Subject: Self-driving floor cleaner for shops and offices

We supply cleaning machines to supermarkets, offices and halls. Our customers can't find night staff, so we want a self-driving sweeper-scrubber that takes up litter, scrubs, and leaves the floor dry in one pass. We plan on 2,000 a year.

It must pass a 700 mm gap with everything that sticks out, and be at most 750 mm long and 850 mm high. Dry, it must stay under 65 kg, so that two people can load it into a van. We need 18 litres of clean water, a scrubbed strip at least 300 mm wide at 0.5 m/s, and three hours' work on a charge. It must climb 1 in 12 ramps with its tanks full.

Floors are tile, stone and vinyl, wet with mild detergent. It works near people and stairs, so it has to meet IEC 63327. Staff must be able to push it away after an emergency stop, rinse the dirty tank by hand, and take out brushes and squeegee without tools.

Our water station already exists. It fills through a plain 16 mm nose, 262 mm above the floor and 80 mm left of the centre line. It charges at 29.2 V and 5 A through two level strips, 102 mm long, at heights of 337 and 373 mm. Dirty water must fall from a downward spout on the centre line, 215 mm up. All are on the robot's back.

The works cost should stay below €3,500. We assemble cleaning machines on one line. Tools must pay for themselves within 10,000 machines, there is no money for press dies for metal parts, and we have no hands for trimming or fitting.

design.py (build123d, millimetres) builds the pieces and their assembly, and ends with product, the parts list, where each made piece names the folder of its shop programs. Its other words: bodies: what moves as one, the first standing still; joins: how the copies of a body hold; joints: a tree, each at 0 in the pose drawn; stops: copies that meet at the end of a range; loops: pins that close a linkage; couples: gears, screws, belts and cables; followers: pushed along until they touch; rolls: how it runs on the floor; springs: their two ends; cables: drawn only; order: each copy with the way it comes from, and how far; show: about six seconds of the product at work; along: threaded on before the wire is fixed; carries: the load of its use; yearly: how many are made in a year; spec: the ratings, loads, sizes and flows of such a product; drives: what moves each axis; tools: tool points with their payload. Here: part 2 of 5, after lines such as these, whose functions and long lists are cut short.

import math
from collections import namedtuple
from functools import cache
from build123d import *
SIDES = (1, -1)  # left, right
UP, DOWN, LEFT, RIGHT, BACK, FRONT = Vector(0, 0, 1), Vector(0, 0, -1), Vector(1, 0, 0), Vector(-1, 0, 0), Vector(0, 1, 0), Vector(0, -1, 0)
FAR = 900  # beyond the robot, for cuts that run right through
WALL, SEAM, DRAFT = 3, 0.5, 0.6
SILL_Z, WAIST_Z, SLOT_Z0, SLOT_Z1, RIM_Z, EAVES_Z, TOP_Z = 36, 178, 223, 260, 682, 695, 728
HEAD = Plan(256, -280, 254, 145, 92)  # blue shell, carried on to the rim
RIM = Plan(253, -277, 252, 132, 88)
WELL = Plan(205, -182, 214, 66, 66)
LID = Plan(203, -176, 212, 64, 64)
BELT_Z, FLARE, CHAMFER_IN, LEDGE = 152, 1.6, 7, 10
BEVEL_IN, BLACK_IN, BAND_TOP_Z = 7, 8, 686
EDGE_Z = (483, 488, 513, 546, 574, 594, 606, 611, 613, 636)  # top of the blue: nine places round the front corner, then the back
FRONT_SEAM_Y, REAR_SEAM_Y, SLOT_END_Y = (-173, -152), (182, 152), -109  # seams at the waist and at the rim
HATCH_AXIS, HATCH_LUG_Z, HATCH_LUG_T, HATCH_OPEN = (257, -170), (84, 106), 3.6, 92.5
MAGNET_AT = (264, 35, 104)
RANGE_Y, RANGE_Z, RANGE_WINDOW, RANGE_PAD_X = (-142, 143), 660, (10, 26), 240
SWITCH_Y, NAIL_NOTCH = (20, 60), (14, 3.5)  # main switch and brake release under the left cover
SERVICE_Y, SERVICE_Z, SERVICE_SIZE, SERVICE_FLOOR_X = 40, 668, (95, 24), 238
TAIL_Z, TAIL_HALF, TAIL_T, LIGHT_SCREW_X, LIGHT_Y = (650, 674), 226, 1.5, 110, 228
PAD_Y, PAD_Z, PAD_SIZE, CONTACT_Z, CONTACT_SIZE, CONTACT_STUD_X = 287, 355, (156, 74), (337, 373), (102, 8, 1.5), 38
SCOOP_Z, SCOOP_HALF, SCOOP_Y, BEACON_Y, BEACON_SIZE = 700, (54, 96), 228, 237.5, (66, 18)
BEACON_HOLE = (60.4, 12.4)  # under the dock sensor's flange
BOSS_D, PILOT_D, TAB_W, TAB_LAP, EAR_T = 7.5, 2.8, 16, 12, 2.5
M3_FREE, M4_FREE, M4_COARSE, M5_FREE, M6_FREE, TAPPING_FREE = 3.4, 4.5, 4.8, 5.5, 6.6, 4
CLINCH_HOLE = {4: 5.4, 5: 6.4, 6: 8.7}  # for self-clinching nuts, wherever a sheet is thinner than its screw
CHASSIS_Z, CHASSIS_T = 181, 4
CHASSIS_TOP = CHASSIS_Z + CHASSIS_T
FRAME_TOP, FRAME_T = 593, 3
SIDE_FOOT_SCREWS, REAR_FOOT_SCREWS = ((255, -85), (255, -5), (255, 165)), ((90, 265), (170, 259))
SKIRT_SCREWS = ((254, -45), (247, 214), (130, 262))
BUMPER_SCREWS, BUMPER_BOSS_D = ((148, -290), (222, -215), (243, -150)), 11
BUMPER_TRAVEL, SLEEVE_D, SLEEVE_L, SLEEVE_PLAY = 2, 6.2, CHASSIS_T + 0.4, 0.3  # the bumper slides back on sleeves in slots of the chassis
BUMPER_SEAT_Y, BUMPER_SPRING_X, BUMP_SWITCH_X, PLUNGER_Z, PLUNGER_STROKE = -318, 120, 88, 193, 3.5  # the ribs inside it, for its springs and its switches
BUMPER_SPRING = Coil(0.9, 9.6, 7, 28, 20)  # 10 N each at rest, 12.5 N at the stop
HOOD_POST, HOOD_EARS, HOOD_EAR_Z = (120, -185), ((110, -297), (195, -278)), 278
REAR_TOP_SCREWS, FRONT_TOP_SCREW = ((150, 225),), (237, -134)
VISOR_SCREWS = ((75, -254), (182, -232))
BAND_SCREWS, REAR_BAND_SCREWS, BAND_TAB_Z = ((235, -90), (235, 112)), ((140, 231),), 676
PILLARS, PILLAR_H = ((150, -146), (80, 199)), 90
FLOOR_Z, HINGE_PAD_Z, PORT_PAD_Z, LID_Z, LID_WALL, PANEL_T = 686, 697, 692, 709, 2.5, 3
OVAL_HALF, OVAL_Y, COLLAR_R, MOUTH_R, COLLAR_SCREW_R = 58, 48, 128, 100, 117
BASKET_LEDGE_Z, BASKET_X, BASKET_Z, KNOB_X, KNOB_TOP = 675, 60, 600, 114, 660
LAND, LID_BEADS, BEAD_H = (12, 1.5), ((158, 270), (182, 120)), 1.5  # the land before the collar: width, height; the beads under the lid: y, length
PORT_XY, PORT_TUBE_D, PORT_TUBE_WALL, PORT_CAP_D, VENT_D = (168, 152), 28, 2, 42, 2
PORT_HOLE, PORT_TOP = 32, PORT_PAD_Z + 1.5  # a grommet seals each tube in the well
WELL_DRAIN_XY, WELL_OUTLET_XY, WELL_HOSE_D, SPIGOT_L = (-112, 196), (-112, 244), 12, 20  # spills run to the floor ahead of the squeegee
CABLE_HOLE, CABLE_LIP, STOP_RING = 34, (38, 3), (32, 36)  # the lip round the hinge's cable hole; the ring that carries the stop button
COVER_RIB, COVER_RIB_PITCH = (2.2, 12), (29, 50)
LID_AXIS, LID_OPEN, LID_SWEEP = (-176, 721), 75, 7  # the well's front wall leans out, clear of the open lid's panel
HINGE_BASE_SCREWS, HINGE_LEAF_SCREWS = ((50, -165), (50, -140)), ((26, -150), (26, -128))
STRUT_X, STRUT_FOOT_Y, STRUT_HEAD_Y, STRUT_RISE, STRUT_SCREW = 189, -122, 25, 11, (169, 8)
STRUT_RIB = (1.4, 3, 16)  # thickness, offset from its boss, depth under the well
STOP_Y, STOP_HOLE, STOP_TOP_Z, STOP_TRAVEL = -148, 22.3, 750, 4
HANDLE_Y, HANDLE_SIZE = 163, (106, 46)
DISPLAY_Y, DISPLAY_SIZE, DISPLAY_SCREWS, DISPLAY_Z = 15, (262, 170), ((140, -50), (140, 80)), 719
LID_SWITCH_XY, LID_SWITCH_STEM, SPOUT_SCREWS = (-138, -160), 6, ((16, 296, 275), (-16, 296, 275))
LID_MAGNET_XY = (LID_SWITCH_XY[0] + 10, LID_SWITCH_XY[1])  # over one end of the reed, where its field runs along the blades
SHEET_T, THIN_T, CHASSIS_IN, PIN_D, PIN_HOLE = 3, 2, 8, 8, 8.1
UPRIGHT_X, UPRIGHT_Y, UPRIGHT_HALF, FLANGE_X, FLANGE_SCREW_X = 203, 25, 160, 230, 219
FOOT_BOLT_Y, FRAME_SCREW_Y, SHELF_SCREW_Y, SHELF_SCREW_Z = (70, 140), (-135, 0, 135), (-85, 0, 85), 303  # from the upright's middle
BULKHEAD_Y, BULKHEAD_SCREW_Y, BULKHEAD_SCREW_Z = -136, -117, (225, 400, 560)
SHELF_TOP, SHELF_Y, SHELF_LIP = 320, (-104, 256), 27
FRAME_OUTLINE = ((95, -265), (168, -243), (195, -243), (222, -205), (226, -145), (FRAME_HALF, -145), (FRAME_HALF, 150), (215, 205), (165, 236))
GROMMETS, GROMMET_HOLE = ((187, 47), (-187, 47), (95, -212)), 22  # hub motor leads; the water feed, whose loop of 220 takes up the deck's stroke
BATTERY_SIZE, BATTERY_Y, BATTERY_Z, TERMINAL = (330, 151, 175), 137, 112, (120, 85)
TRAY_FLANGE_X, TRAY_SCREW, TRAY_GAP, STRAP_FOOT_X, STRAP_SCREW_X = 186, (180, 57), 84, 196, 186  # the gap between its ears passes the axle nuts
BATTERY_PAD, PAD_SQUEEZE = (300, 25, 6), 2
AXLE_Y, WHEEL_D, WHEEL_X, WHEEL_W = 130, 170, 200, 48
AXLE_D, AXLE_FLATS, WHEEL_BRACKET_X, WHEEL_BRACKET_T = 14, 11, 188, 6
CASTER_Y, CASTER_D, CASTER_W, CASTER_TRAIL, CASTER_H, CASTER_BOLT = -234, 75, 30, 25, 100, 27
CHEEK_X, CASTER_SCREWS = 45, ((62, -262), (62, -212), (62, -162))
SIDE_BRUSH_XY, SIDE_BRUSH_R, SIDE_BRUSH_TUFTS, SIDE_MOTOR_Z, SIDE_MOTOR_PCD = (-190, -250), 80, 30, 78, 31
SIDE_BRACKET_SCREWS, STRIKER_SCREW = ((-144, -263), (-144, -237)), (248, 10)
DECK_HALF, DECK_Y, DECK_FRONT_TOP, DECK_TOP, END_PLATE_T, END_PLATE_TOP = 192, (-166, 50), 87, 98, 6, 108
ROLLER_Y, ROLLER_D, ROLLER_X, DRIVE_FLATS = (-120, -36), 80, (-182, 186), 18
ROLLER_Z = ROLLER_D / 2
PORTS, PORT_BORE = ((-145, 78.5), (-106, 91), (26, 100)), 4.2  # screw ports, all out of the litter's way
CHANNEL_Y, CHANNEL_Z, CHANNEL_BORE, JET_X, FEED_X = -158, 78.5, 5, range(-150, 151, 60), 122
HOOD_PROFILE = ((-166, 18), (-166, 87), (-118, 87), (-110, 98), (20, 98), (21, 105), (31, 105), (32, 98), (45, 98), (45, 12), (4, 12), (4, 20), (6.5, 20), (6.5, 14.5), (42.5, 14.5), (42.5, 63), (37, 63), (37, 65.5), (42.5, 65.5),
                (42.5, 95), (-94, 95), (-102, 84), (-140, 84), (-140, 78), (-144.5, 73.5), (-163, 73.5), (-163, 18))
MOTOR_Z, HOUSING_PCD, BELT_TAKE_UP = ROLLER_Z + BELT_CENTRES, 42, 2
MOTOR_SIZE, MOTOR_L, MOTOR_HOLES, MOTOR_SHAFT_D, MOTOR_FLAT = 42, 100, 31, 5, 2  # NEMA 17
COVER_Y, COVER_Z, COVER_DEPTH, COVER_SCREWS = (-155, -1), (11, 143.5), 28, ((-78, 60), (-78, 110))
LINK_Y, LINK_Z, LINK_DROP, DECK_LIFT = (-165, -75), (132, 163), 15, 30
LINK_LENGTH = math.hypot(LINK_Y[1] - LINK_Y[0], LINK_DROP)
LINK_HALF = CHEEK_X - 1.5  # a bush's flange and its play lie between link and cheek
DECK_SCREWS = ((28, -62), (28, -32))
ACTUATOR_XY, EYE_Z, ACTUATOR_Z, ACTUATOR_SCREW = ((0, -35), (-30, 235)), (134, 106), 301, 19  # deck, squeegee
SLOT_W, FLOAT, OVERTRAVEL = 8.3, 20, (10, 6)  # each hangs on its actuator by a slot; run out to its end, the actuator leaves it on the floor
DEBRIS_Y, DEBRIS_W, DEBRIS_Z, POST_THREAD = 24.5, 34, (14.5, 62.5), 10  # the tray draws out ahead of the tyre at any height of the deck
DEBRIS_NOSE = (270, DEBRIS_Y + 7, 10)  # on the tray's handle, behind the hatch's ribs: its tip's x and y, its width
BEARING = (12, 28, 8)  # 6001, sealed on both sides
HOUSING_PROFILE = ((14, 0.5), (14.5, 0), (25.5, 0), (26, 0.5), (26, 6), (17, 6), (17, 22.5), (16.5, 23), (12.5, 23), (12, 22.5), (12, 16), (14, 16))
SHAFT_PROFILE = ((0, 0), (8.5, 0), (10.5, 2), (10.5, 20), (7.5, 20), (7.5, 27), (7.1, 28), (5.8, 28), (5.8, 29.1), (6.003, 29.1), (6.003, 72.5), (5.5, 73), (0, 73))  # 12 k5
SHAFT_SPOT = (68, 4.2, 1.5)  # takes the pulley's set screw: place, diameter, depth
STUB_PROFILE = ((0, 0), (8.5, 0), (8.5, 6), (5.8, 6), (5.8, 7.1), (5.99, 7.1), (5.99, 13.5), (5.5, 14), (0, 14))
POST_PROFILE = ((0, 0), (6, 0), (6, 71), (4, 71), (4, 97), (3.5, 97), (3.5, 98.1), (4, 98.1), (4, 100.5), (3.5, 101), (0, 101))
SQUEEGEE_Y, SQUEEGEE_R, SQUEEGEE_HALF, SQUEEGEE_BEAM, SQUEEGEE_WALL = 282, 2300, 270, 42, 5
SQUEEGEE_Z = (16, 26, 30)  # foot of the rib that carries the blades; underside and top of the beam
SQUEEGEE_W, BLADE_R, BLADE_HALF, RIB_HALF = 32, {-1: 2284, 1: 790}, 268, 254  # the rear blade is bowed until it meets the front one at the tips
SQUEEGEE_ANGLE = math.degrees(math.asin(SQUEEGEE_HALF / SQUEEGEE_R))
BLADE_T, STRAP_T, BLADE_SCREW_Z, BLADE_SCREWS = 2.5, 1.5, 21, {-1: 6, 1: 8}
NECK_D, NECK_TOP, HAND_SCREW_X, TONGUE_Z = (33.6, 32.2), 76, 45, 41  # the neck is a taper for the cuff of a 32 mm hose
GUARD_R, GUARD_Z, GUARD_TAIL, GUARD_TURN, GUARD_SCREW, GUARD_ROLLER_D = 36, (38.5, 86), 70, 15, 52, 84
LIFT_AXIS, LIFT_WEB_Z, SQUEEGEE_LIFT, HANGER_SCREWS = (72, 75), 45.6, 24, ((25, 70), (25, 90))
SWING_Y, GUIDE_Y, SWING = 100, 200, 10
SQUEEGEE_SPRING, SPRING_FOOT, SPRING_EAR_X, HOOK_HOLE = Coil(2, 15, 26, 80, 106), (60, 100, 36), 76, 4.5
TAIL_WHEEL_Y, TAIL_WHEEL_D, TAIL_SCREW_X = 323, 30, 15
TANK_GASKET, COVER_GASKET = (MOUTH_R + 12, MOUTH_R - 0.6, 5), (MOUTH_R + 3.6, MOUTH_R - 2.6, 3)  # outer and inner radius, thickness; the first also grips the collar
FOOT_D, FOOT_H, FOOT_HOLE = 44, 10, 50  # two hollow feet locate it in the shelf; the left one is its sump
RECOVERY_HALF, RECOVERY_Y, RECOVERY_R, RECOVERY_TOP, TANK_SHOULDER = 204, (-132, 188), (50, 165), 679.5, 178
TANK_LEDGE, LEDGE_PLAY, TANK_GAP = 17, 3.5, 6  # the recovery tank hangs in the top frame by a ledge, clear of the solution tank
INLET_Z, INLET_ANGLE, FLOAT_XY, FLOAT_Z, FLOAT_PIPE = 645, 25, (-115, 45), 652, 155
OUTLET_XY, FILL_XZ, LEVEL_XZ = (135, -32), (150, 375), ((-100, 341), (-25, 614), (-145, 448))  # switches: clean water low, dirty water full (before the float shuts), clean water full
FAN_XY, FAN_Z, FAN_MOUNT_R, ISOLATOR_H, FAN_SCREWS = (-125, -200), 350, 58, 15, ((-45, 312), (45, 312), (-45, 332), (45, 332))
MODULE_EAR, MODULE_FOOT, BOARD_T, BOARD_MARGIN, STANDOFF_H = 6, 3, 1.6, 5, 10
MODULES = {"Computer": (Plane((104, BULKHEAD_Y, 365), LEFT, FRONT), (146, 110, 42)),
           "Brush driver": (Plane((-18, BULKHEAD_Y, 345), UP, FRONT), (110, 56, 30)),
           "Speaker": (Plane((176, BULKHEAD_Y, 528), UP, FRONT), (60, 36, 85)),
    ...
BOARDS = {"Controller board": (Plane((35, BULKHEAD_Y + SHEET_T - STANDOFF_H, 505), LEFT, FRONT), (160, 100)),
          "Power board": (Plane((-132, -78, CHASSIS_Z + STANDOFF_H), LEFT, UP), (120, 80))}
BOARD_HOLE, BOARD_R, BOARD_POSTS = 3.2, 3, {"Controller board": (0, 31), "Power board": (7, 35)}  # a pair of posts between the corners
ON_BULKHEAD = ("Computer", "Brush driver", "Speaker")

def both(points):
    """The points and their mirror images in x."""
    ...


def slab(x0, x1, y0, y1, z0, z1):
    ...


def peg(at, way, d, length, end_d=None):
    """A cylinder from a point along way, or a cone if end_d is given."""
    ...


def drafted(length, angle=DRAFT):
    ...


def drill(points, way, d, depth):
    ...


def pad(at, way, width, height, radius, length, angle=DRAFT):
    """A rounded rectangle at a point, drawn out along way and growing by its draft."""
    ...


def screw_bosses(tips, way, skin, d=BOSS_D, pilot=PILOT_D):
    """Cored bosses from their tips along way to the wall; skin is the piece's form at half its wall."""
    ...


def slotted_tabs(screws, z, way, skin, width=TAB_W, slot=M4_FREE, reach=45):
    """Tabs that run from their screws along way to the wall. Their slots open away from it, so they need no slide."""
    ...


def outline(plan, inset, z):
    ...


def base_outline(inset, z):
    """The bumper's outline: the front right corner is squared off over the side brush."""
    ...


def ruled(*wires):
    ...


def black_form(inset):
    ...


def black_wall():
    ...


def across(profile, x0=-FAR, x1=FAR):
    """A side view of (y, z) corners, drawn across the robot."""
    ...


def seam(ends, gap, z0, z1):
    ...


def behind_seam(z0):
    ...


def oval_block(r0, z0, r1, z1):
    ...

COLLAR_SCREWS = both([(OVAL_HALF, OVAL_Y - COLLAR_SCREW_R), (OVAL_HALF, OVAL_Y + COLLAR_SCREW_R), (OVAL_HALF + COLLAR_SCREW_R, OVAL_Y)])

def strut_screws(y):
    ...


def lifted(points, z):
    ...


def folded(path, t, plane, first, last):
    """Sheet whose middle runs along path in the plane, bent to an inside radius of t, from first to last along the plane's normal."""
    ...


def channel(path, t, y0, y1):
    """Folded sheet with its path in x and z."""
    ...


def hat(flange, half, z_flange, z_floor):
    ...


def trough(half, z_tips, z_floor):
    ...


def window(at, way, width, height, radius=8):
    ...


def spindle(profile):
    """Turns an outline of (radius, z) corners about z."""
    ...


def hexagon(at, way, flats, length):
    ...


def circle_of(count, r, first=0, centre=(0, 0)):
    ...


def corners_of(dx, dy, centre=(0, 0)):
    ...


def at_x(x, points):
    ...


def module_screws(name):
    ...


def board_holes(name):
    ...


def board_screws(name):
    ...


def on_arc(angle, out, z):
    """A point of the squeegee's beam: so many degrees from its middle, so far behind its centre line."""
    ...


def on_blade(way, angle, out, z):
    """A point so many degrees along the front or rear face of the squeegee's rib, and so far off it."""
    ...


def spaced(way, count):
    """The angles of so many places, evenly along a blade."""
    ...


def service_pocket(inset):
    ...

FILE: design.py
def side_band(cut_outs):
    """The band of the left side, with a cut-out under its service cover at each y."""
    skin = black_form(WALL / 2)
    with BuildPart() as part:
        add(black_wall())
        add(across([*seam(REAR_SEAM_Y, -SEAM, WAIST_Z, TOP_Z), *seam(FRONT_SEAM_Y, SEAM, TOP_Z, WAIST_Z)], 0), mode=Mode.INTERSECT)
        frames = [pad((RANGE_PAD_X, y, RANGE_Z), LEFT, RANGE_WINDOW[0] + 5, RANGE_WINDOW[1] + 5, 4, 15) for y in RANGE_Y]
        add([feature & skin for feature in (service_pocket(2), *frames)])
        add([service_pocket(0), *(pad((RANGE_PAD_X - 1, y, RANGE_Z), LEFT, *RANGE_WINDOW, 2, 15) for y in RANGE_Y)], mode=Mode.SUBTRACT)
        add([slab(SERVICE_FLOOR_X - 3, SERVICE_FLOOR_X + 1, y - 9.5, y + 9.5, SERVICE_Z - 6.35, SERVICE_Z + 6.35) for y in cut_outs], mode=Mode.SUBTRACT)  # 19 x 12.7 snap-in cut-out
        slotted_tabs(BAND_SCREWS, BAND_TAB_Z, LEFT, skin, width=12, slot=TAPPING_FREE)
    return part.part


def make_left_band():
    return side_band(SWITCH_Y)


def make_right_band():
    return mirror(side_band([SERVICE_Y]), Plane.YZ)


def service_cap(inset):
    width, height = SERVICE_SIZE
    return pad((-bool(inset), 0, 0), LEFT, width + 0.4 - 2 * inset, height + 0.4 - 2 * inset, 3.2 - inset, 10.5 - inset + bool(inset))


def make_service_cover():
    with BuildPart() as part:
        add(service_cap(0))
        add(service_cap(1.2), mode=Mode.SUBTRACT)
        width, depth = NAIL_NOTCH  # a fingernail goes in here, behind the face
        add(pad((5.5, SERVICE_SIZE[0] / 2 - width, SERVICE_SIZE[1] / 2), LEFT, width, 2 * depth, 2, 6, 2), mode=Mode.SUBTRACT)
    return part.part


def tail_strip(gap):
    return pad((0, REAR_SEAM_Y[1] + 30, sum(TAIL_Z) / 2), BACK, 2 * (TAIL_HALF + gap), TAIL_Z[1] - TAIL_Z[0] + 2 * gap, 8, 90, 0.1)


def make_rear_band():
    skin = black_form(WALL / 2)
    with BuildPart() as part:
        add(black_wall())
        add(behind_seam(WAIST_Z), mode=Mode.INTERSECT)
        y0, y1, low = REAR_SEAM_Y[1], HEAD.rear, EDGE_Z[-1] + SEAM - 0.3
        add(across([(y0 - 5, low), (y1, low + drafted(y1 - y0)), (y1, BAND_TOP_Z), (y0 - 5, BAND_TOP_Z - drafted(y1 - y0 + 5))]), mode=Mode.INTERSECT)  # drafted edges
        add(tail_strip(0.3).cut(black_form(TAIL_T - 0.2)), mode=Mode.SUBTRACT)
        add(pad((0, LIGHT_Y, sum(TAIL_Z) / 2), BACK, 2 * LIGHT_SCREW_X - 20, 10, 5, 30), mode=Mode.SUBTRACT)
        screw_bosses(both([(LIGHT_SCREW_X, LIGHT_Y, sum(TAIL_Z) / 2)]), BACK, black_form(WALL - 0.6))
        slotted_tabs(both(REAR_BAND_SCREWS), BAND_TAB_Z, BACK, skin, width=12, slot=TAPPING_FREE)
    return part.part


def make_tail_lens():
    with BuildPart() as part:
        add(tail_strip(0))
        add(black_form(-0.6), mode=Mode.INTERSECT)
        add(black_form(TAIL_T - 0.25), mode=Mode.SUBTRACT)
    return part.part


# ---------------------------------------------------------------- Rim, well and lid

def well_pads(inset):
    """Under the hinge, under the two ports, and the ledge that the lid shuts on."""
    x, y = PORT_XY
    ports = [pad((0, 0, PORT_PAD_Z - inset), DOWN, 110 - 2 * inset, 42 - 2 * inset, 21, 20, 4).moved(Location((side * (x + 24), y + 24, 0), (0, 0, side * 45))) for side in SIDES]
    return [pad((0, -162, HINGE_PAD_Z - inset), DOWN, 124 - 2 * inset, 84 - 2 * inset, 7 - inset, 30, 4), pad((0, 218, LID_Z - inset), DOWN, 104 - 2 * inset, 46 - 2 * inset, 10 - inset, 40, 4), *ports]


@cache
def rim_form(inset):
    low = RIM_Z - 8 * bool(inset)
    outside = ruled(outline(RIM, inset, low), outline(RIM, inset + 0.4, EAVES_Z - inset / 2), outline(WELL, inset / 2 - LEDGE, TOP_Z - inset))
    well = ruled(outline(WELL, 1 - inset, FLOOR_Z - inset), outline(WELL._replace(front=WELL.front - LID_SWEEP), -inset, TOP_Z + 1)).cut(*well_pads(inset))
    scoop = ruled(*(Wire.make_polygon([(-half - inset, y - inset, z), (half + inset, y - inset, z), (half + inset + 14, RIM.rear + 10, z), (-half - inset - 14, RIM.rear + 10, z)])
                    for half, y, z in ((SCOOP_HALF[0] - 14, SCOOP_Y, SCOOP_Z - inset), (SCOOP_HALF[1], SCOOP_Y - 5, TOP_Z + 1))))
    return outside.cut(well, scoop)


def make_top_rim():
    under = FLOOR_Z - WALL
    with BuildPart() as part:
        add(rim_form(0))
        add([rim_form(WALL), oval_block(MOUTH_R + 0.6, under - 2, MOUTH_R + 0.6, FLOOR_Z + 2)], mode=Mode.SUBTRACT)
        width, high = LAND
        land = oval_block(COLLAR_R + 3, FLOOR_Z - 0.5, COLLAR_R - 5, FLOOR_Z + high).moved(Pos(Y=-width - 5))
        add(land.cut(oval_block(COLLAR_R + 0.5, under, COLLAR_R + 0.6, FLOOR_Z + 2 * high)))
        screw_bosses(lifted(both([*BAND_SCREWS, *REAR_BAND_SCREWS]), BAND_TAB_Z + WALL), UP, rim_form(WALL / 2))
        for points, z in ((both(HINGE_BASE_SCREWS), HINGE_PAD_Z), (strut_screws(STRUT_FOOT_Y), FLOOR_Z)):
            add([peg((x, y, z - 1), DOWN, BOSS_D + 0.2, 9, BOSS_D) for x, y in points])
            drill(lifted(points, z), DOWN, PILOT_D, 11)
        t, offset, depth = STRUT_RIB
        add([pad((x + math.copysign(12, x), y - offset, FLOOR_Z - depth - 2), UP, 36, t, 0.3, depth) for x, y in strut_screws(STRUT_FOOT_Y)])  # carry the struts' pull to the well's wall
        drill(lifted(both(PILLARS), FLOOR_Z), DOWN, M5_FREE, WALL)
        drill([(*LID_SWITCH_XY, FLOOR_Z)], DOWN, LID_SWITCH_STEM, WALL)
        drill(lifted(COLLAR_SCREWS, FLOOR_Z), DOWN, M4_FREE + 1, WALL)
        drill(lifted(both([PORT_XY]), PORT_PAD_Z), DOWN, PORT_HOLE, WALL)
        add([peg((0, STOP_Y, HINGE_PAD_Z), UP, *CABLE_LIP), peg((*WELL_DRAIN_XY, under), DOWN, WELL_HOSE_D + 0.6, SPIGOT_L, WELL_HOSE_D + 0.1)])
        add([peg((0, STOP_Y, HINGE_PAD_Z - WALL), UP, CABLE_HOLE, WALL + CABLE_LIP[1], CABLE_HOLE + 0.2), peg((*WELL_DRAIN_XY, FLOOR_Z), DOWN, WELL_HOSE_D - 4, WALL + SPIGOT_L, WELL_HOSE_D - 3.5)], mode=Mode.SUBTRACT)
        add(pad((0, BEACON_Y, SCOOP_Z + 1), DOWN, *BEACON_HOLE, 2, WALL + 2, 0), mode=Mode.SUBTRACT)
    return part.part


@cache
def lid_form(inset):
    return ruled(outline(LID, inset + 0.6, LID_Z + inset), outline(LID, inset, TOP_Z - PANEL_T + 5 * bool(inset)))


def display_way():
    """The display's cable enters the lid behind the stop button."""
    return pad((0, STOP_Y + STOP_RING[0] / 2 + 1, LID_Z - EAR_T - 1), UP, 10, 14, 3, TOP_Z - LID_Z + EAR_T)


def make_lid_tray():
    floor, top = LID_Z + LID_WALL, TOP_Z - PANEL_T
    with BuildPart() as part:
        add(lid_form(0))
        add(lid_form(LID_WALL), mode=Mode.SUBTRACT)
        add([pad((0, y, LID_Z - BEAD_H), UP, length, 3, 1.5, BEAD_H + 0.5, 20) for y, length in LID_BEADS])
        add(peg((0, DISPLAY_Y, LID_Z - BEAD_H), UP, 5.2, BEAD_H, 5.6))  # takes the sprue
        ribs = [pad((x, y, top), DOWN, LID.half, 1.3, 0.3, top - floor + 1) for x, y in both([(LID.half / 2 + 15, -95), (LID.half / 2 + 15, 125)])] + [pad((x, 15, top - 0.5), DOWN, 1.3, 220, 0.3, top - floor) for x in (-155, 155)]
        ribs += [pad((x + math.copysign(12, x), y - STRUT_RIB[1], top - 1), DOWN, 52, STRUT_RIB[0], 0.3, top - floor) for x, y in strut_screws(STRUT_HEAD_Y)]
        add([rib & lid_form(LID_WALL / 2) for rib in ribs])
        through, blind = [*both(HINGE_LEAF_SCREWS), *strut_screws(STRUT_HEAD_Y)], both(DISPLAY_SCREWS)
        add([peg((x, y, DISPLAY_Z), DOWN, BOSS_D, DISPLAY_Z - floor + 1, BOSS_D + 0.2) for x, y in (*through, *blind)])
        drill(lifted(through, DISPLAY_Z), DOWN, PILOT_D, 12)
        drill(lifted(blind, DISPLAY_Z), DOWN, PILOT_D, DISPLAY_Z - floor + 0.7)
        drill(lifted([*both(HINGE_BASE_SCREWS), *strut_screws(STRUT_FOOT_Y)], LID_Z), UP, 9, LID_WALL + 0.1)  # ways in for the screwdriver
        add(peg((*LID_MAGNET_XY, floor + 3), DOWN, 14, 4))  # holds the lid switch's magnet
        drill([(*LID_MAGNET_XY, floor)], UP, 10.1, 3)
        add(pad((0, LID.front - 4, LID_Z - 1), UP, 82, 36, 3, 20, 1), mode=Mode.SUBTRACT)
        bore, outer = STOP_RING  # takes a blow on the stop button from the panel straight down to the hinge's steel leaf
        add(peg((0, STOP_Y, top), DOWN, outer, top - LID_Z, outer + 0.4))
        add([peg((0, STOP_Y, top), DOWN, bore, top - LID_Z, bore - 0.4), display_way()], mode=Mode.SUBTRACT)
    return part.part


def make_lid_panel():
    with BuildPart() as part:
        extrude(Face(outline(LID, 0, TOP_Z - PANEL_T)), amount=PANEL_T, dir=UP)
        with BuildSketch(Plane.XY.offset(TOP_Z)):
            with Locations((0, STOP_Y)):
                Circle(STOP_HOLE / 2)  # 22 mm control station hole
            with Locations((0, HANDLE_Y)):
                RectangleRounded(*HANDLE_SIZE, 4)
            with Locations((0, DISPLAY_Y)):
                RectangleRounded(DISPLAY_SIZE[0] + 0.6, DISPLAY_SIZE[1] + 0.6, 3.3)
        extrude(amount=-PANEL_T, mode=Mode.SUBTRACT)
    return part.part


def make_tank_collar():
    top, low = FLOOR_Z + WALL, BASKET_LEDGE_Z - WALL
    with BuildPart() as part:
        add([oval_block(COLLAR_R, FLOOR_Z, COLLAR_R - 0.1, top), oval_block(MOUTH_R - 0.3, low, MOUTH_R, FLOOR_Z + 1), oval_block(MOUTH_R + 7.3, top - 1, MOUTH_R + 7, top + 8)])
        add([oval_block(MOUTH_R + 4, top, MOUTH_R + 4.3, top + 9), oval_block(MOUTH_R - 3.3, BASKET_LEDGE_Z, MOUTH_R - 3, top + 1), oval_block(MOUTH_R - 12, low - 1, MOUTH_R - 12, top)], mode=Mode.SUBTRACT)
        add([pad((0, OVAL_Y + k * (MOUTH_R - 9), low - 16), UP, 6, 2.6, 1, 17) for k in SIDES])
        drill(lifted(COLLAR_SCREWS, FLOOR_Z), UP, M4_COARSE, WALL)
    return part.part


def make_tank_cover():
    """Ribbed for the fan's full 15 kPa; it is lifted by its ribs."""
    seat, (t, high) = FLOOR_Z + WALL + COVER_GASKET[2], COVER_RIB
    top, r = seat + WALL + high, MOUTH_R + 2
    with BuildPart() as part:
        add([pad((k * COVER_RIB_PITCH[0], OVAL_Y, top), DOWN, t, 2 * r, 0.3, high + 1) for k in range(-4, 5)])
        add([pad((0, OVAL_Y + k * COVER_RIB_PITCH[1], top), DOWN, 2 * (OVAL_HALF + r), t, 0.3, high + 1) for k in (-1, 0, 1)])
        add(oval_block(r, seat, r - high, top + 1), mode=Mode.INTERSECT)
        add(oval_block(MOUTH_R + 3.4, seat, MOUTH_R + 3.2, seat + WALL))
    return part.part


def basket_form(inset):
    r = MOUTH_R - 13.5 - inset
    def level(grow, z):
        with BuildSketch(Plane((OVAL_HALF, OVAL_Y, z)), mode=Mode.PRIVATE) as sketch:
            Circle(r + grow)
            split(bisect_by=Plane.YZ.offset(BASKET_X - OVAL_HALF + inset - grow))
            fillet(sketch.vertices(), 8 - inset)
        return sketch.sketch.face().outer_wire()
    return ruled(level(-2, BASKET_Z + inset), level(0, BASKET_LEDGE_Z + 2 + 4 * bool(inset)))


def basket_inlet(more):
    """The dirty water's way in."""
    return pad((92, 132, INLET_Z - 18 - more), UP, 40 + 2 * more, 32 + 2 * more, 4, 55, 2)


def basket_knob(inset):
    return peg((KNOB_X, OVAL_Y, BASKET_Z - bool(inset)), UP, 21 - 2 * inset, KNOB_TOP - inset - BASKET_Z + bool(inset), 18 - 2 * inset)


def make_basket():
    with BuildPart() as part:
        add(basket_form(0))
        with BuildSketch(Plane((OVAL_HALF, OVAL_Y, BASKET_LEDGE_Z))):
            Circle(MOUTH_R - 3.7)
            split(bisect_by=Plane.YZ.offset(BASKET_X - OVAL_HALF + 1))
        extrude(amount=2)
        add(basket_form(2), mode=Mode.SUBTRACT)
        slots = [place.position + Vector(OVAL_HALF + 36, OVAL_Y) for place in GridLocations(24, 8, 2, 13)]
        with BuildSketch(Plane.XY.offset(BASKET_Z)):
            with Locations([p for p in slots if (p - Vector(KNOB_X, OVAL_Y)).length > 15]):
                SlotOverall(19, 3)
        extrude(amount=3, mode=Mode.SUBTRACT)
        add([basket_knob(0), pad((KNOB_X, OVAL_Y, KNOB_TOP + 10), DOWN, 16, 2, 0.5, 10.5)])
        add([basket_knob(2), basket_inlet(0)], mode=Mode.SUBTRACT)
    return part.part


def make_port_cap():
    bore = PORT_TUBE_D - 2 * PORT_TUBE_WALL
    with BuildPart() as part:
        with BuildSketch(Plane.XZ):
            Polygon((0, 0), (bore / 2 - 2, 0), (bore / 2 - 1.8, -10), (bore / 2 - 0.4, -10), (bore / 2 + 0.3, -8), (bore / 2 + 0.4, 0), (PORT_CAP_D / 2, 0), (PORT_CAP_D / 2 - 1, 3), (0, 3), align=None)
        revolve(axis=Axis.Z)
        add(pad((0, 0, 9), DOWN, PORT_CAP_D - 10, 2.4, 1, 7, 2))
        add(peg((0, bore / 4, 0), UP, VENT_D, 3, VENT_D + 0.3), mode=Mode.SUBTRACT)  # the solution tank breathes here
    return part.part


# ---------------------------------------------------------------- Frame

FOOT_BOLTS = both([(FLANGE_SCREW_X, UPRIGHT_Y - y) for y in FOOT_BOLT_Y])
WHEEL_BOLTS = both([(FLANGE_SCREW_X, UPRIGHT_Y + y) for y in FOOT_BOLT_Y])
FRAME_SCREWS = both([(FLANGE_SCREW_X, UPRIGHT_Y + y) for y in FRAME_SCREW_Y])
SHELF_SCREWS = [(UPRIGHT_Y + y, SHELF_SCREW_Z) for y in SHELF_SCREW_Y]
BULKHEAD_SCREWS = [(BULKHEAD_SCREW_Y, z) for z in BULKHEAD_SCREW_Z]
TRAY_SCREWS, STRAP_SCREWS = corners_of(*TRAY_SCREW, (0, BATTERY_Y)), both([(STRAP_SCREW_X, BATTERY_Y)])
STRIKER_SCREWS = both([(STRIKER_SCREW[0], MAGNET_AT[1] + k * STRIKER_SCREW[1]) for k in SIDES])
ACTUATOR_SCREWS = [(x + k * ACTUATOR_SCREW, y) for x, y in ACTUATOR_XY for k in SIDES]

FAN_BRACKET_SCREWS = [(FAN_XY[0] + x, BULKHEAD_Y, z) for x, z in FAN_SCREWS]
COVER_TOP_SCREWS = both([*REAR_TOP_SCREWS, FRONT_TOP_SCREW, *VISOR_SCREWS])
UNDERSLUNG_SCREWS = [*both(CASTER_SCREWS), *SIDE_BRACKET_SCREWS, *TRAY_SCREWS]
CASTER_BOLTS = corners_of(CASTER_BOLT, CASTER_BOLT, (0, CASTER_Y))
BULKHEAD_FACE_SCREWS = [*(p for name in ON_BULKHEAD for p in module_screws(name)), *FAN_BRACKET_SCREWS]
FAN_MOUNTS = circle_of(3, FAN_MOUNT_R, 30, FAN_XY)
INLET_WAY = BACK.rotate(Axis.Z, -INLET_ANGLE)
INLET_AT = Vector(RECOVERY_HALF - RECOVERY_R[1], RECOVERY_Y[1] - RECOVERY_R[1], INLET_Z) + INLET_WAY * RECOVERY_R[1]


def make_chassis_plate():
    with BuildPart() as part:
        extrude(Face(base_outline(CHASSIS_IN, CHASSIS_Z)), amount=CHASSIS_T, dir=UP)
        with BuildSketch(Plane.XY.offset(CHASSIS_Z)):
            for x, y, width, length in ((0, -314, 124, 60), (0, -81, 112, 138), (0, BATTERY_Y, BATTERY_SIZE[0] + 3, BATTERY_SIZE[1] + 2), (4, 236, 112, 64)):  # camera, links, battery, squeegee
                with Locations((x, y)):
                    RectangleRounded(width, length, 1 if y == BATTERY_Y else 8)
            for x, y, width, length in ((0, -218, 80, 96), (156, -215, 32, 80), (-156, -192, 32, 44), (174, -81, 30, 44), (-88, -156, 30, 30)):  # cable and tube ways
                with Locations((x, y)):
                    RectangleRounded(width, length, 10)
            with Locations([(x, y + SLEEVE_PLAY + BUMPER_TRAVEL / 2) for x, y in both(BUMPER_SCREWS)]):
                SlotCenterToCenter(BUMPER_TRAVEL, SLEEVE_D + 2 * SLEEVE_PLAY, rotation=90)
        extrude(amount=CHASSIS_T, mode=Mode.SUBTRACT)
        stop, root = BUMPER_SEAT_Y + BUMPER_TRAVEL, BUMPER_SEAT_Y + BUMPER_SPRING.fitted
        for x, _ in both([(BUMPER_SPRING_X, 0)]):  # a tongue carries each spring, between two lugs that the bumper stops on
            add([slab(x - 13, x + 13, stop, root, CHASSIS_Z, CHASSIS_TOP)])
            add([slab(x + k * 3, x + k * 7, stop - 5, root, CHASSIS_Z, CHASSIS_TOP) for k in SIDES] + [slab(x - 15, x + 15, stop - 5, stop, CHASSIS_Z, CHASSIS_TOP)], mode=Mode.SUBTRACT)
        on_plate = [(p.X, p.Y) for name in MODULES if name not in ON_BULKHEAD for p in module_screws(name)]
        for points, d in ((both([*SIDE_FOOT_SCREWS, *REAR_FOOT_SCREWS, *SKIRT_SCREWS]) + on_plate + STRIKER_SCREWS + STRAP_SCREWS, 4), (UNDERSLUNG_SCREWS, CLINCH_HOLE[5]),
                          (GROMMETS, GROMMET_HOLE), (FOOT_BOLTS, CLINCH_HOLE[6]), (WHEEL_BOLTS, M6_FREE), (both([HOOD_POST]), M4_FREE), ([WELL_OUTLET_XY], WELL_HOSE_D + 0.2), (both([HATCH_AXIS]), M5_FREE), ([(p.X, p.Y) for p in board_screws("Power board")], 4.2)):
            drill(lifted(points, CHASSIS_Z), UP, d, CHASSIS_T)
    return part.part


def make_upright():
    x, z0, z1 = UPRIGHT_X + SHEET_T / 2, CHASSIS_TOP + SHEET_T / 2, FRAME_TOP - FRAME_T - SHEET_T / 2
    with BuildPart() as part:
        add(channel([(FLANGE_X, z0), (x, z0), (x, z1), (FLANGE_X, z1)], SHEET_T, -UPRIGHT_HALF, UPRIGHT_HALF))
        for k in SIDES:
            window((x, k * 64, 246), LEFT, 104, 70, 12)
            window((x, k * 64, 447), LEFT, 104, 220, 12)
            drill([(FLANGE_SCREW_X, k * y, CHASSIS_TOP) for y in FOOT_BOLT_Y], UP, M6_FREE, SHEET_T)
            drill([(UPRIGHT_X, k * (BULKHEAD_SCREW_Y - UPRIGHT_Y), z) for z in BULKHEAD_SCREW_Z], LEFT, M4_FREE, SHEET_T)
        drill([(UPRIGHT_X, y, SHELF_SCREW_Z) for y in SHELF_SCREW_Y], LEFT, M5_FREE, SHEET_T)
        drill([(FLANGE_SCREW_X, y, FRAME_TOP) for y in FRAME_SCREW_Y], DOWN, CLINCH_HOLE[5], FRAME_T + SHEET_T)
    return part.part


def make_bulkhead():
    x, y = UPRIGHT_X - SHEET_T / 2, BULKHEAD_Y + SHEET_T / 2
    with BuildPart() as part:
        add(folded(trough(x, SHELF_Y[0] - 3, y), SHEET_T, Plane.XY, CHASSIS_TOP, FRAME_TOP - FRAME_T))
        for across_x, z, width, height in ((0, CHASSIS_TOP, 116, 36), (125, 246, 110, 88), (-125, 246, 110, 88), (0, 245, 100, 46), (-125, 465, 110, 190)):
            window((across_x, y, z), BACK, width, height, 12)
        drill(BULKHEAD_FACE_SCREWS, BACK, CLINCH_HOLE[4], SHEET_T)
        drill(board_screws("Controller board"), BACK, 4.2, STANDOFF_H)
        for side in SIDES:
            drill(at_x(side * UPRIGHT_X, BULKHEAD_SCREWS), RIGHT * side, CLINCH_HOLE[4], SHEET_T)
    return part.part


def make_shelf():
    z, tips, zone = SHELF_TOP - SHEET_T / 2, SHELF_TOP - SHELF_LIP, 3 * SHEET_T
    with BuildPart() as part:
        add(channel(trough(UPRIGHT_X - SHEET_T / 2, tips, z), SHEET_T, SHELF_Y[0] + zone, SHELF_Y[1] - zone))
        y0, y1 = SHELF_Y[0] + SHEET_T / 2, SHELF_Y[1] - SHEET_T / 2
        add(folded([(y0, tips), (y0, z), (y1, z), (y1, tips)], SHEET_T, Plane.YZ, zone - UPRIGHT_X, UPRIGHT_X - zone))
        for x, y, width, length in ((42, 218, 84, 44), (135, 214, 70, 36), (-125, 216, 100, 36), (-100, 75, 110, 140), (100, 75, 110, 140)):
            window((x, y, z), UP, width, length, 12)
        drill([(*OUTLET_XY, SHELF_TOP)], DOWN, FOOT_HOLE, SHEET_T)
        window((-OUTLET_XY[0], OUTLET_XY[1], z), UP, FOOT_HOLE + 6, FOOT_HOLE, FOOT_HOLE / 2)
        drill(lifted(ACTUATOR_SCREWS, SHELF_TOP), DOWN, 5, SHEET_T)
        for side in SIDES:
            drill(at_x(side * UPRIGHT_X, SHELF_SCREWS), RIGHT * side, CLINCH_HOLE[5], SHEET_T)
    return part.part


def recovery_plan(inset, z):
    with BuildSketch(Plane.XY.offset(z), mode=Mode.PRIVATE) as sketch:
        with Locations((0, sum(RECOVERY_Y) / 2)):
            Rectangle(2 * (RECOVERY_HALF - inset), RECOVERY_Y[1] - RECOVERY_Y[0] - 2 * inset)
        fillet(sketch.vertices().group_by(Axis.Y)[-1], RECOVERY_R[1] - inset)
        fillet(sketch.vertices().group_by(Axis.Y)[0], RECOVERY_R[0] - inset)
    return sketch.sketch.face()


def make_top_frame():
    z = FRAME_TOP - FRAME_T
    with BuildPart() as part:
        with BuildSketch(Plane.XY.offset(z)) as plan:
            Polygon(*FRAME_OUTLINE, *[(-x, y) for x, y in FRAME_OUTLINE[::-1]], align=None)
            fillet(plan.vertices(), 5)
        extrude(amount=FRAME_T)
        extrude(recovery_plan(TANK_LEDGE - LEDGE_PLAY, z), amount=FRAME_T, dir=UP, mode=Mode.SUBTRACT)
        for x, y, width, length in ((35, -212, 190, 56), (-122, -192, 70, 60), (-10, 212, 100, 24)):  # the plate roofs the controller board
            window((x, y, z), UP, width, length, 11)
        hose = INLET_AT + INLET_WAY * 20
        drill([(hose.X, hose.Y, z)], UP, 52, FRAME_T)
        drill(lifted(both([PORT_XY]), z), UP, PORT_TUBE_D + 3, FRAME_T)
        drill([(*WELL_DRAIN_XY, z)], UP, GROMMET_HOLE, FRAME_T)
        drill(lifted(FRAME_SCREWS, z), UP, M5_FREE, FRAME_T)
        drill(lifted(both(PILLARS), z), UP, CLINCH_HOLE[5], FRAME_T)
        drill(lifted(COVER_TOP_SCREWS, z), UP, CLINCH_HOLE[4], FRAME_T)
    return part.part


def make_battery_tray():
    """Hangs under the chassis by four ears, and comes out downward with the battery."""
    half = BATTERY_SIZE[1] / 2 + 0.5
    with BuildPart() as part:
        add(channel(hat(TRAY_FLANGE_X, BATTERY_SIZE[0] / 2 + 3.5, CHASSIS_Z - SHEET_T / 2, BATTERY_Z - SHEET_T / 2), SHEET_T, BATTERY_Y - half + 1, BATTERY_Y + half - 1))
        for side in SIDES:
            window((side * 100, BATTERY_Y, BATTERY_Z), UP, 90, 100, 12)
        add(slab(-FAR, FAR, BATTERY_Y - TRAY_GAP / 2, BATTERY_Y + TRAY_GAP / 2, CHASSIS_Z - 20, FAR), mode=Mode.SUBTRACT)
        drill(lifted(TRAY_SCREWS, CHASSIS_Z), DOWN, M5_FREE, SHEET_T)
        drill(lifted(both(HANGER_SCREWS), BATTERY_Z), DOWN, CLINCH_HOLE[5], SHEET_T)
    return part.part


def make_battery_strap():
    t, foot, top = THIN_T, CHASSIS_TOP, BATTERY_Z + BATTERY_SIZE[2] + BATTERY_PAD[2] - PAD_SQUEEZE
    with BuildPart() as part:
        add(channel(hat(STRAP_FOOT_X, BATTERY_SIZE[0] / 2 + 2.5, foot + t / 2, top + t / 2), t, BATTERY_Y - 15, BATTERY_Y + 15))
        drill(lifted(STRAP_SCREWS, foot), UP, M4_FREE, t)
    return part.part


def axle_flats(at, way, d, flats, length):
    return peg(at, way, d, length) & slab(-FAR, FAR, at[1] - flats / 2, at[1] + flats / 2, -FAR, FAR)


def make_wheel_bracket():
    t, z = WHEEL_BRACKET_T, WHEEL_D / 2
    with BuildPart() as part:
        add(channel([(WHEEL_BRACKET_X + t / 2, z - 22), (WHEEL_BRACKET_X + t / 2, CHASSIS_Z - t / 2), (FLANGE_X + 2, CHASSIS_Z - t / 2)], t, -48, 48))
        add(across([(-18, z - 22), (18, z - 22), (48, 145), (48, FAR), (-48, FAR), (-48, 145)]), mode=Mode.INTERSECT)
        add(axle_flats((WHEEL_BRACKET_X, 0, z), LEFT, AXLE_D + 0.3, AXLE_FLATS + 0.2, t), mode=Mode.SUBTRACT)
        drill([(FLANGE_SCREW_X, UPRIGHT_Y + y - AXLE_Y, CHASSIS_Z) for y in FOOT_BOLT_Y], DOWN, 6, t)  # tapped
    return part.part


def pin_holes(points, d=PIN_HOLE):
    drill(at_x(-CHEEK_X - SHEET_T, points), LEFT, d, 2 * (CHEEK_X + SHEET_T))


def float_slot(y, z, length):
    """Through both cheeks, from the actuator's pin downward."""
    with BuildSketch(Plane.YZ, mode=Mode.PRIVATE) as sketch:
        with Locations((y, z - length / 2)):
            SlotOverall(length + PIN_HOLE, SLOT_W, rotation=90)
    extrude(sketch.sketch, amount=CHEEK_X + SHEET_T, both=True, mode=Mode.SUBTRACT)


def make_caster_bracket():
    front, floor_end, rear = CASTER_Y - 40, CASTER_Y + 40, LINK_Y[0] + 14
    with BuildPart() as part:
        add(channel(hat(72, CHEEK_X + SHEET_T / 2, CHASSIS_Z - SHEET_T / 2, CASTER_H + SHEET_T / 2), SHEET_T, front, rear))
        add(across([(floor_end, 0), (floor_end, CASTER_H + 12), (floor_end + 10, LINK_Z[0] - 11), (FAR, LINK_Z[0] - 11), (FAR, 0)]), mode=Mode.SUBTRACT)
        pin_holes([(LINK_Y[0], z) for z in LINK_Z])
        drill(lifted(both(CASTER_SCREWS), CHASSIS_Z), DOWN, M5_FREE, SHEET_T)
        drill(lifted(CASTER_BOLTS, CASTER_H), UP, CLINCH_HOLE[6], SHEET_T)
    return part.part


def make_side_brush_bracket():
    x, y = SIDE_BRUSH_XY
    low, high = SIDE_MOTOR_Z - SHEET_T / 2, CHASSIS_Z - SHEET_T / 2
    with BuildPart() as part:
        add(channel([(x - 23, low), (x + 28, low), (x + 28, high), (x + 58, high)], SHEET_T, y - 24, y + 24))
        drill([(x, y, SIDE_MOTOR_Z)], DOWN, 12.3, SHEET_T)
        drill(lifted(circle_of(4, SIDE_MOTOR_PCD / 2, 45, SIDE_BRUSH_XY), SIDE_MOTOR_Z), DOWN, M3_FREE, SHEET_T)
        drill(lifted(SIDE_BRACKET_SCREWS, CHASSIS_Z), DOWN, M5_FREE, SHEET_T)
    return part.part


def make_hatch_striker():
    t, (x, _, z) = THIN_T, MAGNET_AT
    with BuildPart() as part:
        add(channel([(x - t / 2, z - 9), (x - t / 2, CHASSIS_Z - t / 2), (x - 24, CHASSIS_Z - t / 2)], t, -17, 17))
        drill([(STRIKER_SCREW[0], k * STRIKER_SCREW[1], CHASSIS_Z) for k in SIDES], DOWN, M4_FREE, t)
    return part.part


def make_hatch_post():
    with BuildPart() as part:
        spindle(POST_PROFILE)
        drill([(0, 0, 0)], UP, 5, POST_THREAD)
        drill([(0, 0, 0)], UP, 4.2, POST_THREAD + 4)
    return part.part


def make_fan_bracket():
    t = SHEET_T
    with BuildPart() as part:
        add(folded([(BULKHEAD_Y - t / 2, FAN_Z - 48), (BULKHEAD_Y - t / 2, FAN_Z - t / 2), (FAN_XY[1] - 68, FAN_Z - t / 2)], t, Plane.YZ, FAN_XY[0] - 60, FAN_XY[0] + 60))
        drill([(*FAN_XY, FAN_Z)], DOWN, 76, t)
        drill(lifted(FAN_MOUNTS, FAN_Z), DOWN, CLINCH_HOLE[4], t)
        drill(FAN_BRACKET_SCREWS, FRONT, M4_FREE, t)
    return part.part


def make_board(name):
    with BuildPart() as part:
        with BuildSketch():
            RectangleRounded(*BOARDS[name][1], BOARD_R)
            with Locations(board_holes(name)):
                Circle(BOARD_HOLE / 2, mode=Mode.SUBTRACT)
        extrude(amount=BOARD_T)
    return part.part


def make_controller_board():
    return make_board("Controller board")


def make_power_board():
    return make_board("Power board")


def make_contact_strip():
    with BuildPart() as part:
        with BuildSketch():
            RectangleRounded(*CONTACT_SIZE[:2], 2)
            with GridLocations(2 * CONTACT_STUD_X, 0, 2, 1):
                Circle(3 / 2, mode=Mode.SUBTRACT)
        extrude(amount=CONTACT_SIZE[2])
    return part.part


# ---------------------------------------------------------------- Brush deck

HOUSING_SCREWS = [p for y in ROLLER_Y for p in circle_of(3, HOUSING_PCD / 2, 90, (y, ROLLER_Z))]
MOTOR_SCREWS = [p for y in ROLLER_Y for p in corners_of(MOTOR_HOLES / 2, MOTOR_HOLES / 2, (y, MOTOR_Z))]
PLATE_X = -DECK_HALF - END_PLATE_T


def hood_section():
    with BuildSketch(mode=Mode.PRIVATE) as section:
        Polygon(*HOOD_PROFILE, align=None)
        fillet(section.vertices(), 0.6)
        with Locations(*PORTS):
            Circle(PORT_BORE / 2, mode=Mode.SUBTRACT)
        with Locations((CHANNEL_Y, CHANNEL_Z)):
            Circle(CHANNEL_BORE / 2, mode=Mode.SUBTRACT)
    return section.sketch


def make_deck_hood():
    with BuildPart() as part:
        extrude(Plane.YZ * hood_section(), amount=DECK_HALF, both=True)
        for side in SIDES:
            drill(at_x(side * DECK_HALF, PORTS), RIGHT * side, 5, 14)
            drill([(side * DECK_HALF, CHANNEL_Y, CHANNEL_Z)], RIGHT * side, 6, 9)
        drill([(x, CHANNEL_Y, CHANNEL_Z) for x in JET_X], DOWN, 1.5, 6)
        drill([(FEED_X, CHANNEL_Y, DECK_FRONT_TOP)], DOWN, 5, DECK_FRONT_TOP - CHANNEL_Z)
        drill(lifted(both(DECK_SCREWS), DECK_TOP), DOWN, CLINCH_HOLE[5], 3)
    return part.part


def make_drive_plate():
    (y0, y1), (c0, c1) = DECK_Y, COVER_Y
    with BuildPart() as part:
        with BuildSketch(Plane.YZ.offset(PLATE_X)) as side:
            Polygon((y0, COVER_Z[0] + 9), (y0 + 22, COVER_Z[0]), (y1, COVER_Z[0]), (y1, END_PLATE_TOP), (c1 + 1, END_PLATE_TOP), (c1 + 1, COVER_Z[1] + 1), (c0 - 1, COVER_Z[1] + 1), (c0 - 1, DECK_TOP), (y0, DECK_FRONT_TOP), align=None)
            fillet(side.vertices(), 5)
            for points, width in (([(y, MOTOR_Z) for y in ROLLER_Y], 22.3), (MOTOR_SCREWS, M4_FREE)):  # each motor slides to tension its belt
                with Locations(*points):
                    SlotCenterToCenter(BELT_TAKE_UP, width, rotation=90, mode=Mode.SUBTRACT)
        extrude(amount=END_PLATE_T)
        for points, d in (([(y, ROLLER_Z) for y in ROLLER_Y], 24), (PORTS, M5_FREE), (HOUSING_SCREWS, M4_FREE), (COVER_SCREWS, 4)):
            drill(at_x(PLATE_X, points), LEFT, d, END_PLATE_T)
    return part.part


def make_idler_plate():
    y0, y1 = DECK_Y
    with BuildPart() as part:
        with BuildSketch(Plane.YZ.offset(DECK_HALF)) as side:
            Polygon((y0, 14), (4, 14), (4, 65), (y1 - 8, 65), (y1 - 8, END_PLATE_TOP), (PORTS[1][0], DECK_TOP + 2), (y0, DECK_FRONT_TOP), align=None)  # it draws off past the tyre
            fillet(side.vertices(), 5)
        extrude(amount=END_PLATE_T)
        drill(at_x(DECK_HALF, PORTS[::2]), LEFT, M5_FREE, END_PLATE_T)
        drill([(DECK_HALF, y, ROLLER_Z) for y in ROLLER_Y], LEFT, M6_FREE, END_PLATE_T)
    return part.part


def make_bearing_housing():
    with BuildPart() as part:
        spindle(HOUSING_PROFILE)
        drill(lifted(circle_of(3, HOUSING_PCD / 2, 90), 0), UP, 4, 6)
    return part.part


def make_drive_shaft():
    with BuildPart() as part:
        spindle(SHAFT_PROFILE)
        add(hexagon((0, 0, 0), UP, DRIVE_FLATS, SHAFT_PROFILE[-1][1]), mode=Mode.INTERSECT)
        z, d, depth = SHAFT_SPOT
        drill([(0, BEARING[0] / 2 - depth, z)], BACK, d, 2 * depth)
    return part.part


def make_idler_stub():
    with BuildPart() as part:
        spindle(STUB_PROFILE)
        drill([(0, 0, 0)], UP, 6, STUB_PROFILE[-1][1])
    return part.part


def belt_cover_form(inset):
    (y0, y1), (z0, z1) = COVER_Y, COVER_Z
    depth = COVER_DEPTH - inset
    shrink = 2 * (inset + drafted(depth, 1))
    return pad((PLATE_X - depth, (y0 + y1) / 2, (z0 + z1) / 2), LEFT, y1 - y0 - shrink, z1 - z0 - shrink, 20 - inset, depth + 5 * bool(inset), 1)


def make_belt_cover():
    with BuildPart() as part:
        add(belt_cover_form(0))
        fillet(part.faces().sort_by(Axis.X)[0].edges(), 3)
        add(belt_cover_form(2), mode=Mode.SUBTRACT)
        add([peg(p, RIGHT, 8.4, COVER_DEPTH - 1, 9) for p in at_x(PLATE_X, COVER_SCREWS)])
        add([peg(p, RIGHT, M4_FREE + 0.5, COVER_DEPTH, M4_FREE) for p in at_x(PLATE_X, COVER_SCREWS)], mode=Mode.SUBTRACT)
    return part.part


def debris_form(inset):
    z0, z1 = DEBRIS_Z
    return pad((2.1, DEBRIS_Y, z0 + inset), UP, 2 * DECK_HALF + 3 - 2 * inset, DEBRIS_W - 2 * inset, 4 - inset, z1 - z0 - inset + 3 * bool(inset))


def debris_mouth(more):
    """The rear roller throws over this edge."""
    return pad((0, DEBRIS_Y - DEBRIS_W / 2 - 1.5, 50 - more), UP, 2 * (DECK_HALF - 15 + more), 10, 0.5, 14, 3)


def make_debris_tray():
    with BuildPart() as part:
        add(debris_form(0))
        add(pad((DECK_HALF + 35, DEBRIS_Y, DEBRIS_Z[1]), DOWN, 66, 24, 4, 2.5, 0))
        tip, y, width = DEBRIS_NOSE
        add(pad((tip - width, y, DEBRIS_Z[1]), DOWN, 2 * width, width, 4, 2.5, 0))  # the shut hatch keeps the tray in by this nose
        drill([(DECK_HALF + 52, DEBRIS_Y, DEBRIS_Z[1])], DOWN, 16, 2.5)
        add([debris_form(2), debris_mouth(0)], mode=Mode.SUBTRACT)
        with BuildSketch(Plane((0, DEBRIS_Y, DEBRIS_Z[0]))):
            with GridLocations(30, 0, 12, 1):
                SlotOverall(22, 3, rotation=90)
        extrude(amount=3, mode=Mode.SUBTRACT)
    return part.part


def make_deck_bracket():
    y = LINK_Y[1]
    top, actuator = LINK_Z[1] - LINK_DROP + 11, (ACTUATOR_XY[0][1], EYE_Z[0])
    with BuildPart() as part:
        add(channel(trough(CHEEK_X + SHEET_T / 2, top, DECK_TOP + SHEET_T / 2), SHEET_T, y - 12, actuator[0] + 12))
        add(across([(y + 12, top), (actuator[0] + 12, actuator[1] + 12), (FAR, actuator[1] + 12), (FAR, top)]), mode=Mode.SUBTRACT)
        pin_holes([(y, z - LINK_DROP) for z in LINK_Z])
        float_slot(*actuator, FLOAT)
        drill(lifted(both(DECK_SCREWS), DECK_TOP), UP, M5_FREE, SHEET_T)
    return part.part


def make_lift_link():
    with BuildPart() as part:
        add(channel(trough(LINK_HALF - SHEET_T / 2, -9, 12.5), SHEET_T, -10, LINK_LENGTH + 10))
        window((0, LINK_LENGTH / 2, 12.5), UP, 48, 76, 10)
        pin_holes([(0, 0), (LINK_LENGTH, 0)], 10)
    return part.part


# ---------------------------------------------------------------- Squeegee

GUARD_AT = on_arc(SQUEEGEE_ANGLE, 0, 0)
GUARD_SCREWS = both([(p.X, p.Y) for p in (GUARD_AT, GUARD_AT + Vector(-GUARD_SCREW, 0).rotate(Axis.Z, -GUARD_TURN))])
HAND_SCREWS = both([(HAND_SCREW_X, SQUEEGEE_Y)])
TAIL_SCREWS = both([(TAIL_SCREW_X, TAIL_WHEEL_Y)])
SPRING_SPAN = SQUEEGEE_SPRING.fitted + HOOK_HOLE - SQUEEGEE_SPRING.wire - 0.6  # from hole to hole
SPRING_EAR_Z = TONGUE_Z + SHEET_T / 2
SPRING_EAR = (SPRING_EAR_X, SPRING_FOOT[1] + math.sqrt(SPRING_SPAN**2 - (SPRING_EAR_X - SPRING_FOOT[0]) ** 2 - (SPRING_EAR_Z - SPRING_FOOT[2]) ** 2), SPRING_EAR_Z)


def make_squeegee_hanger():
    (y, z), (foot_x, foot_y, foot_z) = LIFT_AXIS, SPRING_FOOT
    with BuildPart() as part:
        add(channel(hat(foot_x + 9, CHEEK_X + SHEET_T / 2, foot_z, BATTERY_Z - 1.5 * SHEET_T), SHEET_T, y - 11, foot_y + 6))
        add(across([(-FAR, z - 11), (y, z - 11), (foot_y - 14, foot_z + 14), (foot_y - 14, 0), (-FAR, 0)]), mode=Mode.SUBTRACT)
        pin_holes([LIFT_AXIS])
        drill(lifted(both(HANGER_SCREWS), BATTERY_Z - SHEET_T), DOWN, M5_FREE, SHEET_T)
        drill(both([(foot_x, foot_y, foot_z - SHEET_T)]), UP, HOOK_HOLE, 2 * SHEET_T)
    return part.part


def make_squeegee_spring():
    wire, outer, _, _, length = SQUEEGEE_SPRING
    r, coil = (outer - wire) / 2, outer - 3 * wire
    with BuildPart() as part:
        spindle([(r - wire / 2, coil), (outer / 2, coil), (outer / 2, length - coil), (r - wire / 2, length - coil)])
        add([Solid.make_torus(r, wire / 2, Plane((0, 0, z), LEFT, FRONT)) & slab(-outer, outer, -outer, outer, 0, length) for z in (r, length - r)])
    return part.part


def make_lift_frame():
    (y0, z0), y1, z1 = LIFT_AXIS, ACTUATOR_XY[1][1], EYE_Z[1]
    with BuildPart() as part:
        add(channel(trough(LINK_HALF - SHEET_T / 2, z1 + 11, LIFT_WEB_Z + SHEET_T / 2), SHEET_T, y0 - 11, y1 + 12))
        add(across([(-FAR, z0 + 11), (y0 + 30, z0 + 11), (y0 + 45, z0), (y1 - 15, z0), (y1 - 11, z1 + 11), (-FAR, z1 + 11)]), mode=Mode.SUBTRACT)
        pin_holes([LIFT_AXIS], 10)
        float_slot(y1, z1, FLOAT)
        drill([(0, SWING_Y, LIFT_WEB_Z)], UP, PIN_HOLE, SHEET_T)
        with BuildSketch(Plane.XY.offset(LIFT_WEB_Z)):
            with BuildLine(mode=Mode.PRIVATE):
                sweep_line = CenterArc((0, SWING_Y), GUIDE_Y - SWING_Y, 90 - SWING + 0.1, 2 * SWING - 0.2)
            SlotArc(sweep_line, PIN_D + 0.4)
        extrude(amount=SHEET_T, mode=Mode.SUBTRACT)
    return part.part


def make_squeegee_tongue():
    ear_x, ear_y, _ = SPRING_EAR
    left = [(16, SWING_Y - 14), (18, ear_y - 14), (ear_x + 9, ear_y - 4), (ear_x + 9, ear_y + 10), (20, ear_y + 16), (20, GUIDE_Y + 45),
            (HAND_SCREW_X + 14, SQUEEGEE_Y - 14), (HAND_SCREW_X + 14, SQUEEGEE_Y + 14), (TAIL_SCREW_X + 8, TAIL_WHEEL_Y + 10), (8, TAIL_WHEEL_Y + 18)]
    with BuildPart() as part:
        with BuildSketch(Plane.XY.offset(TONGUE_Z)) as plan:
            Polygon(*left, *[(-x, y) for x, y in left[::-1]], align=None)
            fillet(plan.vertices(), 6)
        extrude(amount=SHEET_T)
        for points, d in (([(0, SWING_Y), (0, GUIDE_Y)], 6), (HAND_SCREWS, M6_FREE), ([(0, SQUEEGEE_Y)], NECK_D[0] + 2.4), (TAIL_SCREWS, M4_FREE), (both([(ear_x, ear_y)]), HOOK_HOLE)):
            drill(lifted(points, TONGUE_Z), UP, d, SHEET_T)
    return part.part


def squeegee_plan(half, z):
    with BuildSketch(Plane.XY.offset(z), mode=Mode.PRIVATE) as sketch:
        SlotArc(Edge.make_three_point_arc(*(on_arc(k * SQUEEGEE_ANGLE, 0, 0) for k in (-1, 0, 1))), 2 * half)
    return sketch.sketch.face().outer_wire()


def lens(inset, z):
    """The outline of the rib, or of the suction channel in it, cut off where it grows too thin to cast."""
    half = RIB_HALF - 10 * inset
    front, rear = ([on_blade(way, k * math.degrees(math.asin(half / (BLADE_R[way] - way * inset))), -inset, z) for k in (-1, 0, 1)] for way in (-1, 1))
    return Wire([Edge.make_three_point_arc(*front), Edge.make_line(front[2], rear[2]), Edge.make_three_point_arc(*rear[::-1]), Edge.make_line(rear[0], front[0])])

def squeegee_casting():
    foot, under, top = SQUEEGEE_Z
    room = SQUEEGEE_W / 2 - SQUEEGEE_WALL
    with BuildPart() as part:
        add([ruled(squeegee_plan(SQUEEGEE_BEAM / 2 - 0.1, under), squeegee_plan(SQUEEGEE_BEAM / 2, top)), ruled(lens(drafted(under - foot), foot), lens(0, under))])
        add(peg((0, SQUEEGEE_Y, top), UP, NECK_D[0], NECK_TOP - top, NECK_D[1]))
        add([peg((x, y, top), UP, 15, TONGUE_Z - top, 14) for x, y in HAND_SCREWS])
        add([peg((x, y, top), UP, 14, GUARD_Z[0] - top, 13.6) for x, y in GUARD_SCREWS])
        add([ruled(lens(SQUEEGEE_WALL - 0.3, foot - 1), lens(SQUEEGEE_WALL, under)), peg((0, SQUEEGEE_Y, under - 1), UP, 2 * room - 1, NECK_TOP - under + 2, 2 * room + 2)], mode=Mode.SUBTRACT)
    return part.part


def blade_screws(way, out=0):
    """Where the blade screws meet the rib's front (way -1) or back (way 1), and the way that they point."""
    return [(on_blade(way, a, out, BLADE_SCREW_Z), on_blade(way, a, 0, 0) - on_blade(way, a, 1, 0)) for a in spaced(way, BLADE_SCREWS[way])]


def blade_holes():
    """Each runs through its wall of the channel; the last of each row goes right through the rib."""
    return [(at, inward, SQUEEGEE_WALL + (6.5 if abs(at.X) > RIB_HALF - 10 * SQUEEGEE_WALL else 1)) for way in SIDES for at, inward in blade_screws(way)]


def make_squeegee_body():
    with BuildPart() as part:
        add(squeegee_casting())
        add([peg(at, way, 4, depth) for at, way, depth in blade_holes()], mode=Mode.SUBTRACT)
        drill(lifted(HAND_SCREWS, TONGUE_Z), DOWN, 6, 17)
        drill(lifted(GUARD_SCREWS, GUARD_Z[0]), DOWN, 5.2, 14)
    return part.part
